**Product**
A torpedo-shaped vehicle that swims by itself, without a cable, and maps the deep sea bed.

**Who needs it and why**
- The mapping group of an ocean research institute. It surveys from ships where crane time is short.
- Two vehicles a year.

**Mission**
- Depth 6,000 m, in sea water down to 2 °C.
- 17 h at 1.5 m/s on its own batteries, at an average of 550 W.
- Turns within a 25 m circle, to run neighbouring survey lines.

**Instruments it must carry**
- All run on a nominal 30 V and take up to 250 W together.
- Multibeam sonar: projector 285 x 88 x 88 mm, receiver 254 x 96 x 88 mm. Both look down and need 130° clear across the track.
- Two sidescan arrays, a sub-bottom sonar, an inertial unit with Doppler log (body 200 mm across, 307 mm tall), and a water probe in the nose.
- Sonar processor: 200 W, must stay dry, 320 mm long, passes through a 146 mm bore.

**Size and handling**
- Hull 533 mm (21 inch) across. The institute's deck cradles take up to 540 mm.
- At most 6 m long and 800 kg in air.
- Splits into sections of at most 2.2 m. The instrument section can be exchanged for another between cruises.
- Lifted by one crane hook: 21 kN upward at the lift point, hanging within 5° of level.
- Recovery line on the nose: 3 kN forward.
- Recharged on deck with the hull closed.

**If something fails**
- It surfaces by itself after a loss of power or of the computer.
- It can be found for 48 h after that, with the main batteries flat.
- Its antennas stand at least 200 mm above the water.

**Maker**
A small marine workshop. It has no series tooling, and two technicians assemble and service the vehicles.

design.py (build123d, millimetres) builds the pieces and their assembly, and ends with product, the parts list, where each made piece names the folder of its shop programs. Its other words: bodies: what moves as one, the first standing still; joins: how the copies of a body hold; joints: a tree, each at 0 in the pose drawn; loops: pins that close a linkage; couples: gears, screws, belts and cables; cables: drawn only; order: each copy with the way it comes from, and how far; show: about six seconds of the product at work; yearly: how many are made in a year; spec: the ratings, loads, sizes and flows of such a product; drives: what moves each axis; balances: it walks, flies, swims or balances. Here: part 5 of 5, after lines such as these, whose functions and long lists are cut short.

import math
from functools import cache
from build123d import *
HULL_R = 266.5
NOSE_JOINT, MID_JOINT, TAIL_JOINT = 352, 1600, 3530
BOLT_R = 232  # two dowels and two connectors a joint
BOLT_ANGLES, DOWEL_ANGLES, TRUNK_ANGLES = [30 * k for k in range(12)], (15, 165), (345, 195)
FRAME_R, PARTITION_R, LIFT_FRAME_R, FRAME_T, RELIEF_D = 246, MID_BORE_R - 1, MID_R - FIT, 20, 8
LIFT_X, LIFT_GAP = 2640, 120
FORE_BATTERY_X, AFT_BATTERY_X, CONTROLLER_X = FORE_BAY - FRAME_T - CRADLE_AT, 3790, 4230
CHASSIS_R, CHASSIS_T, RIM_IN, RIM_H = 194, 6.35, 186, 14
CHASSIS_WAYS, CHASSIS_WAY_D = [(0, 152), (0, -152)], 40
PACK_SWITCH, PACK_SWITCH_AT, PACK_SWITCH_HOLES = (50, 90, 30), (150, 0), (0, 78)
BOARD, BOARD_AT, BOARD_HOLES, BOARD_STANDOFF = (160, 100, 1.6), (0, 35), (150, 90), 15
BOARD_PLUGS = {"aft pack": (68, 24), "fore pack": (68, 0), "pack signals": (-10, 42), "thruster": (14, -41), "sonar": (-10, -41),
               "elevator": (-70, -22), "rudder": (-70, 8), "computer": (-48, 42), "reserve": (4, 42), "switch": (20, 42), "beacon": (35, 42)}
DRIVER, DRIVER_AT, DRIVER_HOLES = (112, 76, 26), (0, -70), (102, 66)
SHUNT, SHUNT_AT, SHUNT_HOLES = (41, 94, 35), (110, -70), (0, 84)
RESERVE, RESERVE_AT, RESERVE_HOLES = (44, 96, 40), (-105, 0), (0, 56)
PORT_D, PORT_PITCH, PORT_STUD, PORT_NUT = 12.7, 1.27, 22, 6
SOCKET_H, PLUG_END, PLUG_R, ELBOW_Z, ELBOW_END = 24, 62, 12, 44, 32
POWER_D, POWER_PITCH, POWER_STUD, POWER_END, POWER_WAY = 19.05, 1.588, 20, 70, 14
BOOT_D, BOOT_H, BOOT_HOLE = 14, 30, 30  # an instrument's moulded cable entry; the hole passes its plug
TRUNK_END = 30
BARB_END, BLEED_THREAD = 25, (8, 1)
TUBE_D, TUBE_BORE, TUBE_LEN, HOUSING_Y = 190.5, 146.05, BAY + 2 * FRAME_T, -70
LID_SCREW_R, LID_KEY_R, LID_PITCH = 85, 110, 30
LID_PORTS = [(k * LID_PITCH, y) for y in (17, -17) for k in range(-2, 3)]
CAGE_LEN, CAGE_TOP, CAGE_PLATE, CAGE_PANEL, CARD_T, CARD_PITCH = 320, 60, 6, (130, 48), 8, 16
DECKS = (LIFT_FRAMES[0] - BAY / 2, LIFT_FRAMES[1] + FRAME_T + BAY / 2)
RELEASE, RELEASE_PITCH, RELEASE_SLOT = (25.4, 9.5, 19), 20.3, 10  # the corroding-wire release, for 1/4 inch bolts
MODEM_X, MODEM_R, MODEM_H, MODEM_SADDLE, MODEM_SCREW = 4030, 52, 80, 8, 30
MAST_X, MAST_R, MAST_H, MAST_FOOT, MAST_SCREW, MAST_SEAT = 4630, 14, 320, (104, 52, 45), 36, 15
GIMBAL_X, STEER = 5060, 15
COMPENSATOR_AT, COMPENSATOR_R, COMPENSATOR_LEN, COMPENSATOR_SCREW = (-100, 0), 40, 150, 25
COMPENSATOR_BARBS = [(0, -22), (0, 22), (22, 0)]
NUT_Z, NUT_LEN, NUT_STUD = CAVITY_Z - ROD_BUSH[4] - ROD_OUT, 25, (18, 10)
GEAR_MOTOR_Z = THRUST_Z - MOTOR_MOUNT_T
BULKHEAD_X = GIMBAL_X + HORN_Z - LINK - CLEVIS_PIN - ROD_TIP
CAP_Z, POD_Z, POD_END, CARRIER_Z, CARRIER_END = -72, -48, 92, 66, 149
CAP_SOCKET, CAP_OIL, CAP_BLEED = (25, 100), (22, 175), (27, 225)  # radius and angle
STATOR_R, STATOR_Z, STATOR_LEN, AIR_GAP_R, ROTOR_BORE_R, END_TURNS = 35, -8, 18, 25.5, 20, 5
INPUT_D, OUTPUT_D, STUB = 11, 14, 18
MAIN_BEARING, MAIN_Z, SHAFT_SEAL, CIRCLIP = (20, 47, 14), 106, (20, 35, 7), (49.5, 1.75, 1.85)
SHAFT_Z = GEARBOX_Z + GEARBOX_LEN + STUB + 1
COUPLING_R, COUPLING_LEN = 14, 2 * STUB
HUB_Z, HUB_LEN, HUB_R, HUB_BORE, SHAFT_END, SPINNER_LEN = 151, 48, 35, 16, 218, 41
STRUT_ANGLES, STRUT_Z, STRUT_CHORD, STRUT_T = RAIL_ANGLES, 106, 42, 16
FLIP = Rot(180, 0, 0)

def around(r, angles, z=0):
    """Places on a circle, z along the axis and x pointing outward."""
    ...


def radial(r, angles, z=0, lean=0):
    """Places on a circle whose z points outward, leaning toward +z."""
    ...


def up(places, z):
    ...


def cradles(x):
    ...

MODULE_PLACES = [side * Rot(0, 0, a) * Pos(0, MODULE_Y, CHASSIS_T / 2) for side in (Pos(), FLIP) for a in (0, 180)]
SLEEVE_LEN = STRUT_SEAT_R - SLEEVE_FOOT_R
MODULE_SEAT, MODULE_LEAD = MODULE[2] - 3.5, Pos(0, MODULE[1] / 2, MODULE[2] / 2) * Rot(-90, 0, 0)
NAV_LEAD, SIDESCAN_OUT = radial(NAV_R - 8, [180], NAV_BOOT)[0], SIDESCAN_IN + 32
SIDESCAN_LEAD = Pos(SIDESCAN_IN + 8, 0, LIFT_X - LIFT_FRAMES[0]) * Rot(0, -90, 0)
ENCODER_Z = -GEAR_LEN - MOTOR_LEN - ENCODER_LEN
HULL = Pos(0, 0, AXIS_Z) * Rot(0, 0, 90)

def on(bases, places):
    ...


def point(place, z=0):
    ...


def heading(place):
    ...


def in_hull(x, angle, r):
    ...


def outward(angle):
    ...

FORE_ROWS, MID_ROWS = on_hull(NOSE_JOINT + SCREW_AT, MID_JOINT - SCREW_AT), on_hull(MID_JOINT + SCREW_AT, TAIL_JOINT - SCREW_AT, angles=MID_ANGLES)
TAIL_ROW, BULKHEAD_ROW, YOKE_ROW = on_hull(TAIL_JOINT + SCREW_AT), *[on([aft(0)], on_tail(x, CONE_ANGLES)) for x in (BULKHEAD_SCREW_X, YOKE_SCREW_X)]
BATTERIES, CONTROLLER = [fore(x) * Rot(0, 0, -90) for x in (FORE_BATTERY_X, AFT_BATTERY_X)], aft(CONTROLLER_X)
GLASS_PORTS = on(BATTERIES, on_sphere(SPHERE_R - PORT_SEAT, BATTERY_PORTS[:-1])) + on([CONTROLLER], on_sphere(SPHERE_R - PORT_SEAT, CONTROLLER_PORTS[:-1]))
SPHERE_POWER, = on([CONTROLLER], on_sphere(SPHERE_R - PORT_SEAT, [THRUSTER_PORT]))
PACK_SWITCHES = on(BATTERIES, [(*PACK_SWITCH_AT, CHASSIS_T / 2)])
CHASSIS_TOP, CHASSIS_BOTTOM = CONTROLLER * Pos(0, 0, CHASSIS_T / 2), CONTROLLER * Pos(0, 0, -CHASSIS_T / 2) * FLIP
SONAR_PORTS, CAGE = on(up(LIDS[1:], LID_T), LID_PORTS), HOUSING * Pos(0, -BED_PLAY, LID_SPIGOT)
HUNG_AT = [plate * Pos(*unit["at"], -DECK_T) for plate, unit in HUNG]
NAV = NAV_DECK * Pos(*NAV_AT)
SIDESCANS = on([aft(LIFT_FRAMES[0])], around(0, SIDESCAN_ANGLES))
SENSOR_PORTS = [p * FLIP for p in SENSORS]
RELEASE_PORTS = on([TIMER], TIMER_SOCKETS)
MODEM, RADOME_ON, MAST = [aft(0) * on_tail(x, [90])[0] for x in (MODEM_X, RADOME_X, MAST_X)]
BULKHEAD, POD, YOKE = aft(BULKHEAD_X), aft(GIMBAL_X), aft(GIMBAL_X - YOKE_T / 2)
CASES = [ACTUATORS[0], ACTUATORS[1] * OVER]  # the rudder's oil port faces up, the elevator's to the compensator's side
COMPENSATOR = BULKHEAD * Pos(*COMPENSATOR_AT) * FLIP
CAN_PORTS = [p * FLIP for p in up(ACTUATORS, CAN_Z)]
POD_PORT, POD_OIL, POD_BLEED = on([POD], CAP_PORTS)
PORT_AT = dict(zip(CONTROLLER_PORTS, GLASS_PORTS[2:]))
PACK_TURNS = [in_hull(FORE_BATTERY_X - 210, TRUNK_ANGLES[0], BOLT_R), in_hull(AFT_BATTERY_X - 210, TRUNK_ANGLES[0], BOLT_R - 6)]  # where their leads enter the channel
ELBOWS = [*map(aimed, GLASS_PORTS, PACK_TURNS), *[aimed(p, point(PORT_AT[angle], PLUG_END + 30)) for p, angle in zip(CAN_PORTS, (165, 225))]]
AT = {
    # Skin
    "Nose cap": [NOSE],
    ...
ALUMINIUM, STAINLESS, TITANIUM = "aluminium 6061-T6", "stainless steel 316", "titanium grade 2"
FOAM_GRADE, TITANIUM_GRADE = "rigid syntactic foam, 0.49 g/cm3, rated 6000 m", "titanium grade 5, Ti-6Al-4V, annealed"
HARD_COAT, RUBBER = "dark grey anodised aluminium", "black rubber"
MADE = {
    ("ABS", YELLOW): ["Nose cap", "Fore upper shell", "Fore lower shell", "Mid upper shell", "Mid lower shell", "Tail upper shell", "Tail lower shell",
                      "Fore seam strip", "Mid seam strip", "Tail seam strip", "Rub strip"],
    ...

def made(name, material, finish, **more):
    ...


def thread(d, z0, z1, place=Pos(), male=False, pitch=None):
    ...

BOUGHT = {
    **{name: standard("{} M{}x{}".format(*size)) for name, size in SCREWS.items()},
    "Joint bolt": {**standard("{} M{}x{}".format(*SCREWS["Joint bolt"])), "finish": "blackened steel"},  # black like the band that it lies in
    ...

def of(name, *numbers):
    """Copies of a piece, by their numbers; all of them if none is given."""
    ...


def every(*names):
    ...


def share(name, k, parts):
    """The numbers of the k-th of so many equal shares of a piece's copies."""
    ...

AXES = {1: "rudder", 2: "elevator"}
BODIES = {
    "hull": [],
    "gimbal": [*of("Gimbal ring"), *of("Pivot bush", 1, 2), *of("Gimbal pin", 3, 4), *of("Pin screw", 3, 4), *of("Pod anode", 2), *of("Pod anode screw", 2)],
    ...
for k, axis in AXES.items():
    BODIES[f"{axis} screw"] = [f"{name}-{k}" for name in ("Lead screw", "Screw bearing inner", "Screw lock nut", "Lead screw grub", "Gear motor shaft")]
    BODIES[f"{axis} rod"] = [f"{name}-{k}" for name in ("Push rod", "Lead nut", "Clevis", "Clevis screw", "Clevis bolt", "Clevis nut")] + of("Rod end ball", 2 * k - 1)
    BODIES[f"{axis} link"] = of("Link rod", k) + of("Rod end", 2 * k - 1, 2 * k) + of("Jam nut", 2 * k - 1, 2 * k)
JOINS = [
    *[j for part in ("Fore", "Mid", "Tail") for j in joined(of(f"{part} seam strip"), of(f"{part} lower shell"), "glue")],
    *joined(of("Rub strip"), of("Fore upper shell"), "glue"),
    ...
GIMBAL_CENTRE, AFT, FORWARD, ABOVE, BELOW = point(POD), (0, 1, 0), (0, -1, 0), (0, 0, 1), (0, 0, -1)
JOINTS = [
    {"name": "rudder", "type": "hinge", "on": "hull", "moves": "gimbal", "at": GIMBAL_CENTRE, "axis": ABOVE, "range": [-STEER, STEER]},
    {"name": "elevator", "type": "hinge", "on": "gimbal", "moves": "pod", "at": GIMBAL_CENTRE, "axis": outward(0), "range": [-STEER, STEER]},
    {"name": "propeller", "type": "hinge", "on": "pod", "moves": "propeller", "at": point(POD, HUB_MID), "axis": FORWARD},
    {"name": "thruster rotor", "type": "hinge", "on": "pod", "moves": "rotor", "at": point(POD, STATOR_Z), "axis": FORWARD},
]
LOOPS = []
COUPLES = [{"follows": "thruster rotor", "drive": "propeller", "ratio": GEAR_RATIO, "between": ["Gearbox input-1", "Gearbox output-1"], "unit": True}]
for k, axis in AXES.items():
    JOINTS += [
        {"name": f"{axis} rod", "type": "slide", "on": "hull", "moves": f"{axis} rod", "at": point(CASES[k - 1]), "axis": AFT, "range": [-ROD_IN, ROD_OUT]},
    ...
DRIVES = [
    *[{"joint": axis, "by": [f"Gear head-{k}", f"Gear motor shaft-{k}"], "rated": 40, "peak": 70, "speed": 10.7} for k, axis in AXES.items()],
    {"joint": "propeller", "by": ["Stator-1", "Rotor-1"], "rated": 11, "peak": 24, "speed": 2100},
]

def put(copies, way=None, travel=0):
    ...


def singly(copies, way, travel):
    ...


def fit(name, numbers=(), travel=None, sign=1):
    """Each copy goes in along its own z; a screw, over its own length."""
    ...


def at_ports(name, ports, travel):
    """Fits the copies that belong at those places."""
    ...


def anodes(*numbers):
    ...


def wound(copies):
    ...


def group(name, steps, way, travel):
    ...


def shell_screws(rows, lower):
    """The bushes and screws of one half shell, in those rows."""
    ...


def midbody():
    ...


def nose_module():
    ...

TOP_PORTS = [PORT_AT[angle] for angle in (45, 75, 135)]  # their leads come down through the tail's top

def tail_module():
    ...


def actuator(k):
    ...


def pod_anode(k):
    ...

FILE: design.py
def pod():
    def bearing(name, n, way, travel):
        return put([f"{name} bearing outer-{n}", f"{name} bearing inner-{n}"], way, travel)
    rotor = put(of("Rotor shaft")) + put(of("Rotor"), FORWARD, 50) + bearing("Rotor", 1, FORWARD, 15) + bearing("Rotor", 2, AFT, 35) + fit("Rotor key", travel=10)
    gearbox = put(every("Gearbox", "Gearbox input", "Gearbox output")) + fit("Coupling key", [1], 10)
    cap = (put(of("Pod cap")) + put(of("Cap O-ring"), AFT, 15) + put(of("Wave washer"), AFT, 15)
           + fit("Power socket", [2], 30) + fit("Oil barb", [3], 12) + fit("Bleed plug", [3], 12) + pod_anode(1))
    shaft = (put(of("Propeller shaft")) + bearing("Main", 2, FORWARD, 70) + bearing("Main", 1, FORWARD, 70) + put(of("Shaft lock nut"), FORWARD, 40)
             + fit("Coupling key", [2], 10) + put(of("Coupling"), FORWARD, 25) + fit("Coupling screw", travel=10))
    carrier = (put(of("Bearing carrier")) + group("shaft", shaft, FORWARD, 170) + put(of("Circlip"), FORWARD, 60) + put(of("Shaft seal"), AFT, 90) + put(of("Carrier O-ring"), FORWARD, 15))
    return (put(of("Pod housing")) + group("gearbox", gearbox, AFT, 90) + fit("Gearbox screw", travel=70) + put(every("Stator", "Windings"), FORWARD, 60)
            + group("rotor", rotor, FORWARD, 90) + group("pod cap", cap, FORWARD, 30) + fit("Cap screw") + group("carrier", carrier, AFT, 50) + fit("Carrier screw")
            + fit("Bleed plug", [4], 12) + fit("Pivot bush", (3, 4), 15))


def tail_cone():
    def link(k):
        ends = [(f"Rod end-{n}", f"Rod end ball-{n}") for n in (2 * k - 1, 2 * k)]
        steps = (put(of("Link rod", k)) + put(of("Jam nut", 2 * k - 1), FORWARD, 25) + put(of("Jam nut", 2 * k), AFT, 25) + put([*ends[0]], FORWARD, 20) + put([*ends[1]], AFT, 20))
        return group(f"link {k}", steps, heading(AT["Horn"][k - 1]).cross(Vector(AFT)), 30) + fit("Horn screw", [k]) + fit("Clevis bolt", [k]) + fit("Clevis nut", [k], 15)
    gimbal = (pod() + group("ring", put(of("Gimbal ring")) + pod_anode(2), FORWARD, 130) + fit("Gimbal pin", (3, 4), 40) + fit("Pin screw", (3, 4), 10) + fit("Pivot bush", (1, 2), 15)
              + put(of("Yoke"), FORWARD, 140) + fit("Gimbal pin", (1, 2), 55) + fit("Pin screw", (1, 2), 12) + fit("Power plug", [2], 16))
    return [
        *put(of("Tail bulkhead")), *[step for k in AXES for step in group(f"actuator {k}", actuator(k), FORWARD, 60)],
        *[step for k in AXES for step in group(f"gland {k}", put(of("Gland", k)) + fit("Rod wiper", [k], 10), AFT, 40)], *fit("Barrel screw"),
        *fit("Clevis", travel=20), *fit("Clevis screw", travel=40), *fit("Compensator", travel=20), *fit("Compensator screw"), *anodes(1),
        *fit("Cone foam", travel=300), *fit("Taper foam", travel=200), *fit("Cone washer", travel=10), *fit("Cone screw"),
        *fit("Stay", travel=20), *fit("Stay screw"), *group("gimbal", gimbal, AFT, 150), *fit("Yoke screw"), *fit("Horn", travel=20), *link(1), *link(2),
    ]


def module(k, name, steps, way):
    """Its leads are plugged in across the gap, then it is run onto the pilot and screwed from outside."""
    return fit("Trunk plug", (2 * k - 1, 2 * k), 15) + group(name, steps, way, 100) + fit("Joint bolt", share("Joint bolt", k, 2))


def tail_top():
    radome = put(of("Radome")) + fit("Insert", (1, 2), 15) + fit("Deck switch", travel=25, sign=-1)
    mast = put(of("Mast foot")) + fit("Insert", (3, 4), 15) + fit("Mast", travel=40)
    return (put(of("Tail upper shell")) + singly(every("Modem saddle", "Modem"), ABOVE, 20) + fit("Modem screw")
            + group("radome", radome, ABOVE, 30) + group("mast", mast, ABOVE, 30) + fit("Insert screw"))


ORDER = [
    *midbody(),
    *module(1, "nose module", nose_module(), FORWARD), *module(2, "tail module", tail_module(), AFT),
    *group("tail cone", tail_cone(), ABOVE, 300), *shell_screws(BULKHEAD_ROW + YOKE_ROW, True),
    *group("fore top", put(of("Fore upper shell")) + put(of("Rub strip"), ABOVE, 20), ABOVE, 320), *shell_screws(FORE_ROWS, False),
    *put(of("Mid upper shell"), ABOVE, 400), *shell_screws(MID_ROWS, False),
    *at_ports("Wet plug", TOP_PORTS, 16), *group("tail top", tail_top(), ABOVE, 320), *shell_screws(TAIL_ROW + BULKHEAD_ROW + YOKE_ROW, False), *wound(of("Joint wrap")),
    *group("nose cap", put(of("Nose cap")) + put(of("Nose fitting"), (0, -0.5, 0.87), 20)
           + singly(every("Fitting pad", "Fitting backing"), (0, 0.5, -0.87), 20) + fit("Fitting screw"), FORWARD, 400),
    *fit("Shell screw", range(1, 17)),
    *fit("Hub key", travel=10), *put(of("Hub"), AFT, 80), *singly(every("Hub washer", "Hub nut"), AFT, 25),
    *[step for n in (1, 2, 3) for step in put(of("Blade", n), AFT, 60) + fit("Blade screw", (2 * n - 1, 2 * n))], *put(of("Spinner"), AFT, 30), *fit("Spinner screw", travel=50),
    *[step for n, angle in enumerate(STRUT_ANGLES, 1) for step in put(of("Duct strut", n), outward(angle), 40)], *put(of("Duct"), AFT, 160),
    *fit("Duct sleeve", travel=SLEEVE_LEN + 15), *fit("Duct screw"),
]


# ======== Cables and hoses ========

BEND = 3.7  # radius over diameter


def lead(d, start, corners, end, finish=RUBBER, bodies=("hull", "hull")):
    """From one fitting to another, leaving each along its z, with an arc at every corner. Between two bodies the last stretch hangs free."""
    def setback(before, corner, after):
        return BEND * d * math.tan(math.radians((corner - before).get_angle(after - corner)) / 2)
    way = [point(start), point(start, 1), *corners, point(end, 1), point(end)]
    for _ in range(12):
        way[1], way[-2] = point(start, setback(*way[:3]) + 0.5), point(end, setback(*way[-3:]) + 0.5)
    through = [[bodies[0], way[0], heading(start)]]
    for before, corner, after in list(zip(way, way[1:], way[2:]))[:None if bodies[0] == bodies[1] else -1]:
        u, v, back = (corner - before).normalized(), (after - corner).normalized(), setback(before, corner, after)
        if back > d / 4:
            middle = corner + (v - u).normalized() * (math.hypot(back, BEND * d) - BEND * d)
            through += [[bodies[0], corner - u * back, u], [bodies[0], middle, (u + v).normalized()], [bodies[0], corner + v * back, v]]
    return {"d": d, "finish": finish, "through": through + [[bodies[1], way[-1], -heading(end)]]}


def at(x, y, z):
    return point(HULL * Pos(x, y, z))


def inside(place, *corners):
    return [point(place * Pos(*p)) for p in corners]


def plug(port):
    return port * Pos(0, 0, PLUG_END)


def stud(port, x=0, y=0):
    return port * Pos(x, y, -PORT_STUD) * FLIP


POWER, DATA = TRUNK_ANGLES
ELBOW_ENDS = [p * radial(ELBOW_END, [0], ELBOW_Z)[0] for p in ELBOWS]
TRUNK_SOCKETS, TRUNK_PLUGS = up(AT["Trunk socket"], TRUNK_END), up(AT["Trunk plug"], TRUNK_END)
LID_PLUG = dict(zip(("source", "hydrophone", "watchdog", "navigation", "projector", "fore", "aft", "port", "receiver", "starboard"), map(plug, SONAR_PORTS)))
BOOTS = up(HUNG_AT[:1] + AT["Sub-bottom source"] + HUNG_AT[2:], BOOT_H)
SIDESCAN_BOOTS = up(on(SIDESCANS, [SIDESCAN_LEAD]), BOOT_H)
OIL_BARBS, OIL_OUTLETS = up(AT["Oil barb"], BARB_END), on(up([COMPENSATOR], COMPENSATOR_LEN + BARB_END), COMPENSATOR_BARBS)
LID_X, CRADLE_END, HOSE_X = point(LID_PLUG["fore"]).Y, cradles(CONTROLLER_X)[1] + FRAME_T, point(OIL_OUTLETS[0]).Y - 36
HIGH_ROW, LOW_ROW = [HOUSING_Y + y for _, y in (LID_PORTS[0], LID_PORTS[-1])]
BOARD_PLUG = {name: CHASSIS_TOP * Pos(*BOARD_AT, BOARD_STANDOFF + BOARD[2]) * Pos(*p) for name, p in BOARD_PLUGS.items()}
DRIVER_TOP, STACK_TOP = CHASSIS_TOP * Pos(*DRIVER_AT, DRIVER[2]), CHASSIS_BOTTOM * Pos(0, 0, 64.8)
RED, GREY, HOSE = "red plastic", "grey plastic", "clear"


def pack_leads(pack, switch, port):
    """Four modules in parallel go to the pack switch, those under the chassis through its two ways; one lead goes on to the socket."""
    leads = [lead(6, switch * Pos(0, 0, PACK_SWITCH[2]), inside(pack, (135, -20, 122)), stud(port), RED)]
    for place in MODULE_PLACES:
        _, side, height = point(place * MODULE_LEAD)
        side, x, z = math.copysign(1, side), *((8, 22) if height > 0 else (-8, 12))
        way = [(128, 136 * side, height)] if height > 0 else [(0, 150 * side, 22), (124, 136 * side, 22)]
        terminal = switch * Pos(x, side * (PACK_SWITCH[1] / 2 - 12), z) * Rot(-90 * side, 0, 0)
        leads.append(lead(4, pack * place * MODULE_LEAD * Pos(0, 0, 8), inside(pack, *way, (PACK_SWITCH_AT[0] + x, 80 * side, z + CHASSIS_T / 2)), terminal, RED))
    return leads


def to_computer(d, start, x, side=1):
    way = side * CHASSIS_WAYS[0][1]
    return lead(d, start, inside(CONTROLLER, (x, way, 70), (x, way, -95)), STACK_TOP * Pos(2 * x, -side * 20), GREY)


# Supply rails and what hangs on them:
# 30 V bus, 33 A at most: two 5 kWh packs. In each a pack switch limits its output to 20 A, starts softly and blocks current from the other pack;
#   its pins are dead until its plug is in and the deck switch is on. The fuses on the power board only back up the electronic trips.
# The latching magnetic switch under the radome enables both packs and holds the board's main transistors on; pulled, it cuts every drive, and with its second pole the beacon.
# Charging, 10 A a pack: a socket that is blanked at sea goes by cores of its own to the pack switches' diode-blocked inputs.
# 30 V thruster, 30 A fuse: servo drive (24 A in, 40 A peak out), then three phases of 4 mm2 and the Hall sensors through the two 50 A connectors.
#   The packs take nothing back, so a shunt regulator on the drive's supply terminals burns the rotor's 7 J at a braked stop. It holds the bus under 35 V; every load bears 36.
# 30 V steering, 2 x 3 A fuse: each gear motor has its own drive and absolute encoder, on CAN in the same cable.
# 30 V payload, 15 A fuse: down the port trunk with Ethernet to the sonar housing, which feeds the sonars, navigation unit, probe and gauge.
# 30 V computer, 2 A fuse: its cards drive the modem and the mast's GPS, Iridium and radio.
# 14.4 V reserve, 1 A: the bus keeps it charged through a 2 A fuse. It feeds the mast's beacon and strobe through the board, the deck switch and the mast's pressure switch,
#   so it gives nothing on deck or on a dive, and its 3.4 Ah last 57 h at 60 mA on the surface once the packs are dead.
# 18 V in the release unit, for the corroding wire alone: it fires on an acoustic command, at its timer or depth limit, or when the watchdog's pulses stop.
CABLES = [
    # Starboard channel: the packs
    lead(10, ELBOW_ENDS[0], PACK_TURNS[:1], TRUNK_PLUGS[0]),
    lead(10, TRUNK_SOCKETS[0], [], TRUNK_SOCKETS[2]),
    lead(10, TRUNK_PLUGS[2], [in_hull(x, POWER, BOLT_R + 6) for x in (AFT_BATTERY_X - 175, CRADLE_END + 15)] + [in_hull(CRADLE_END + 110, POWER, 210)], plug(PORT_AT[345])),
    lead(10, ELBOW_ENDS[1], [PACK_TURNS[1], in_hull(CRADLE_END + 25, POWER, BOLT_R - 6), in_hull(CRADLE_END + 110, 10, 205)], plug(PORT_AT[15])),
    # Port channel: payload supply and data
    *[lead(6, start, [in_hull(NOSE_JOINT + 80, DATA, BOLT_R + side)], TRUNK_PLUGS[1] * Pos(side, 0)) for start, side in zip(map(plug, SENSOR_PORTS), (3.5, -3.5))],
    lead(9, TRUNK_SOCKETS[1], [in_hull(LID_X + 80, DATA, BOLT_R), at(LID_X + 80, -2 * LID_PITCH, LOW_ROW)], LID_PLUG["fore"]),
    lead(9, LID_PLUG["aft"], [at(LID_X + 170, -LID_PITCH, LOW_ROW), in_hull(LID_X + 240, DATA, BOLT_R)], TRUNK_SOCKETS[3]),
    lead(9, TRUNK_PLUGS[3], [in_hull(CRADLE_END + 15, DATA, BOLT_R), in_hull(CRADLE_END + 110, DATA, 205)], plug(PORT_AT[195])),
    # Gallery over the decks; the ties that bundle these every 200 mm are left out
    *[lead(8, start, [], LID_PLUG[name]) for start, name in zip(BOOTS, ("projector", "source", "hydrophone"))],
    lead(8, BOOTS[3], [at(DECKS[1] + 90, 118, HIGH_ROW - 5), at(DECKS[1] - 110, 118, HIGH_ROW - 5), at(LIFT_X - 30, 50, LOW_ROW + 10), at(LIFT_X - 110, 34, LOW_ROW + 10)], LID_PLUG["receiver"]),
    lead(8, NAV * NAV_LEAD * Pos(0, 0, BOOT_H), [at(LIFT_X - 30, LID_PITCH, HIGH_ROW)], LID_PLUG["navigation"]),
    lead(4, AT["Release"][0] * Pos(-8, 0, RELEASE[2]), [], plug(RELEASE_PORTS[1])),
    lead(4, plug(RELEASE_PORTS[0]), [at(LIFT_X - 110, -70, HIGH_ROW - 8), at(LIFT_X - 190, 0, HIGH_ROW)], LID_PLUG["watchdog"]),
    lead(7, SIDESCAN_BOOTS[0], [at(LID_X + 150, 135, LOW_ROW + 8), at(LID_X + 60, 2 * LID_PITCH, LOW_ROW)], LID_PLUG["starboard"]),
    lead(7, SIDESCAN_BOOTS[1], [at(LIFT_X - 110, -135, LOW_ROW + 8), at(LIFT_X - 150, 0, LOW_ROW)], LID_PLUG["port"]),
    # Tail
    lead(7, MODEM * Pos(0, 0, MODEM_SADDLE) * FLIP, [in_hull(MODEM_X + 70, 91.6, BOLT_R - 4), in_hull(CRADLE_END + 30, 91.6, BOLT_R - 4), in_hull(CRADLE_END + 110, 130, 195)], plug(PORT_AT[135])),
    lead(4, AT["Deck switch"][0] * FLIP, [in_hull(CRADLE_END + 15, 88, 200), in_hull(CRADLE_END + 100, 50, 175)], plug(PORT_AT[45])),
    lead(6, AT["Mast"][0] * FLIP, [in_hull(MAST_X - 20, 89, 128)], plug(PORT_AT[75])),
    *[lead(6, start, [], plug(PORT_AT[angle])) for start, angle in zip(ELBOW_ENDS[2:], (165, 225))],
    lead(13, SPHERE_POWER * Pos(0, 0, POWER_END), [at(HOSE_X - 15, -48, -45), at(HOSE_X + 70, 5, 10)], POD_PORT * Pos(0, 0, POWER_END), bodies=("hull", "pod")),
    # Oil, ISO VG 10, from the compensator, which has the fill valve. The tail cone is filled standing on its duct end, so that the plugs in the cans and the pod's cap let the air out.
    lead(9, OIL_OUTLETS[0], [at(HOSE_X, -40, 100), at(BULKHEAD_X - 110, 45, 110)], OIL_BARBS[0], HOSE),
    lead(9, OIL_OUTLETS[1], [at(HOSE_X, -92, -92)], OIL_BARBS[1], HOSE),
    lead(9, OIL_OUTLETS[2], [at(HOSE_X, -10, 15)], OIL_BARBS[2], HOSE, ("hull", "pod")),
    # Inside the housings
    *[cable for pack in zip(BATTERIES, PACK_SWITCHES, GLASS_PORTS) for cable in pack_leads(*pack)],
    *[lead(5, stud(PORT_AT[angle]), [], BOARD_PLUG[name], RED) for angle, name in
      ((345, "fore pack"), (15, "aft pack"), (195, "sonar"), (165, "rudder"), (225, "elevator"), (45, "switch"))],
    *[lead(3, stud(PORT_AT[angle], -4, side), [], BOARD_PLUG["pack signals"] * Pos(side, 0), GREY) for angle, side in ((345, 2), (15, -2))],
    *[lead(4, stud(PORT_AT[285], side), [], stud(PORT_AT[angle], 4), RED) for angle, side in ((345, 2.5), (15, -2.5))],
    lead(8, SPHERE_POWER * Pos(0, 0, -POWER_STUD) * FLIP, [], DRIVER_TOP * Pos(-25, -20), RED),
    lead(6, BOARD_PLUG["thruster"], inside(DRIVER_TOP, (20, 25, 45)), DRIVER_TOP * Pos(20, -15), RED),
    lead(5, DRIVER_TOP * Pos(32, -15), [], CHASSIS_TOP * Pos(*SHUNT_AT, SHUNT[2]), RED),
    *[to_computer(4, start, x) for start, x in ((stud(PORT_AT[75], 2), 10), (BOARD_PLUG["computer"], -3.5), (stud(PORT_AT[135]), -10))],
    *[to_computer(3, start, x, -1) for start, x in ((stud(PORT_AT[195], 4), -6), (DRIVER_TOP * Pos(0, -30), 6))],

    lead(3, CHASSIS_BOTTOM * Pos(*RESERVE_AT, RESERVE[2]), inside(CONTROLLER, *[(3.5, CHASSIS_WAYS[0][1] + 6, z) for z in (-55, 70)]), BOARD_PLUG["reserve"], RED),
    lead(3, BOARD_PLUG["beacon"], [], stud(PORT_AT[75], -3), RED),
    *[lead(4, stud(port), [], CAGE * Pos(*p, CAGE_LEN), GREY) for port, p in zip(SONAR_PORTS, LID_PORTS)],
    *[lead(4, stud(port), [], case * Pos(0, 0, GEAR_MOTOR_Z + ENCODER_Z - 4) * FLIP, GREY) for port, case in zip(CAN_PORTS, CASES)],
    *[lead(3, POD * around(CAP_SOCKET[0], [CAP_SOCKET[1] + turn], CAP_Z + POWER_STUD)[0], [],
           POD * around(AIR_GAP_R + 2.8, [CAP_SOCKET[1] + turn], STATOR_Z - STATOR_LEN - END_TURNS)[0] * FLIP, colour, ("pod", "pod"))
      for turn, colour in ((-10.5, RED), (-3.5, RED), (3.5, RED), (10.5, GREY))],  # three phases and the Hall sensors
]
product = {
    "name": "Dorado-class survey AUV",
    "yearly": 2,
    "pieces": {
        **{name: made(name, *kind) for kind, names in MADE.items() for name in names},
        **BOUGHT,
    },
    "bodies": BODIES,
    "joins": JOINS,
    "joints": JOINTS,
    "loops": LOOPS,
    "couples": COUPLES,
    "drives": DRIVES,
    "balances": True,  # it swims: its buoyancy keeps it upright, with no drive for that, and on deck it lies in a cradle
    "cables": CABLES,
    "order": ORDER,
    "show": [
        {"move": {"propeller": 360}, "seconds": 0.8, "steady": True},
        {"move": {"propeller": 720, "rudder": 0, "elevator": STEER}, "seconds": 0.8, "steady": True},
        {"move": {"propeller": 1080, "rudder": STEER, "elevator": STEER}, "seconds": 0.8, "steady": True},
        {"move": {"propeller": 1620, "rudder": STEER, "elevator": -STEER}, "seconds": 1.2, "steady": True},
        {"move": {"propeller": 2160, "rudder": -STEER, "elevator": -STEER}, "seconds": 1.2, "steady": True},
        {"move": {"propeller": 2700, "rudder": -STEER, "elevator": STEER}, "seconds": 1.2, "steady": True},
        {"move": {"propeller": 3060, "rudder": 0, "elevator": 0}, "seconds": 0.8, "steady": True},
    ],
    "spec": {"size": [2 * HULL_R, 5300, None], "grams": 680000, "volts": 30, "watts": 550, "run_hours": 17,
             "loads": [{"on": "Lift eye-1", "newtons": 21000, "way": ABOVE},  # the crane snatches it at 2 g with its water
                       {"on": "Nose fitting-1", "newtons": 3000, "way": FORWARD}, {"joint": "propeller", "newton_metres": 24}],
             "flows": [{"of": "oil", "bar": 0.5, "in": point(POD_OIL, BARB_END - 2), "out": point(POD * Pos(0, COUPLING_R + 4, SHAFT_Z)), "bore": 3}]},
}
for kind, grade in ((("foam", "#e9e4d2 plastic"), FOAM_GRADE), ((TITANIUM, "titanium"), TITANIUM_GRADE)):
    for name in MADE[kind]:
        product["pieces"][name]["stock"] = grade
product["pieces"]["Push rod"]["threads"] = [thread(NUT_STUD[0], NUT_Z - NUT_STUD[1] + 0.5, NUT_Z - 2, male=True, pitch=1)]
product["pieces"]["Propeller shaft"]["threads"] = [thread(20, SHAFT_Z + STUB, MAIN_Z, male=True, pitch=1), thread(12, HUB_Z + HUB_LEN + 2.5, SHAFT_END, male=True)]
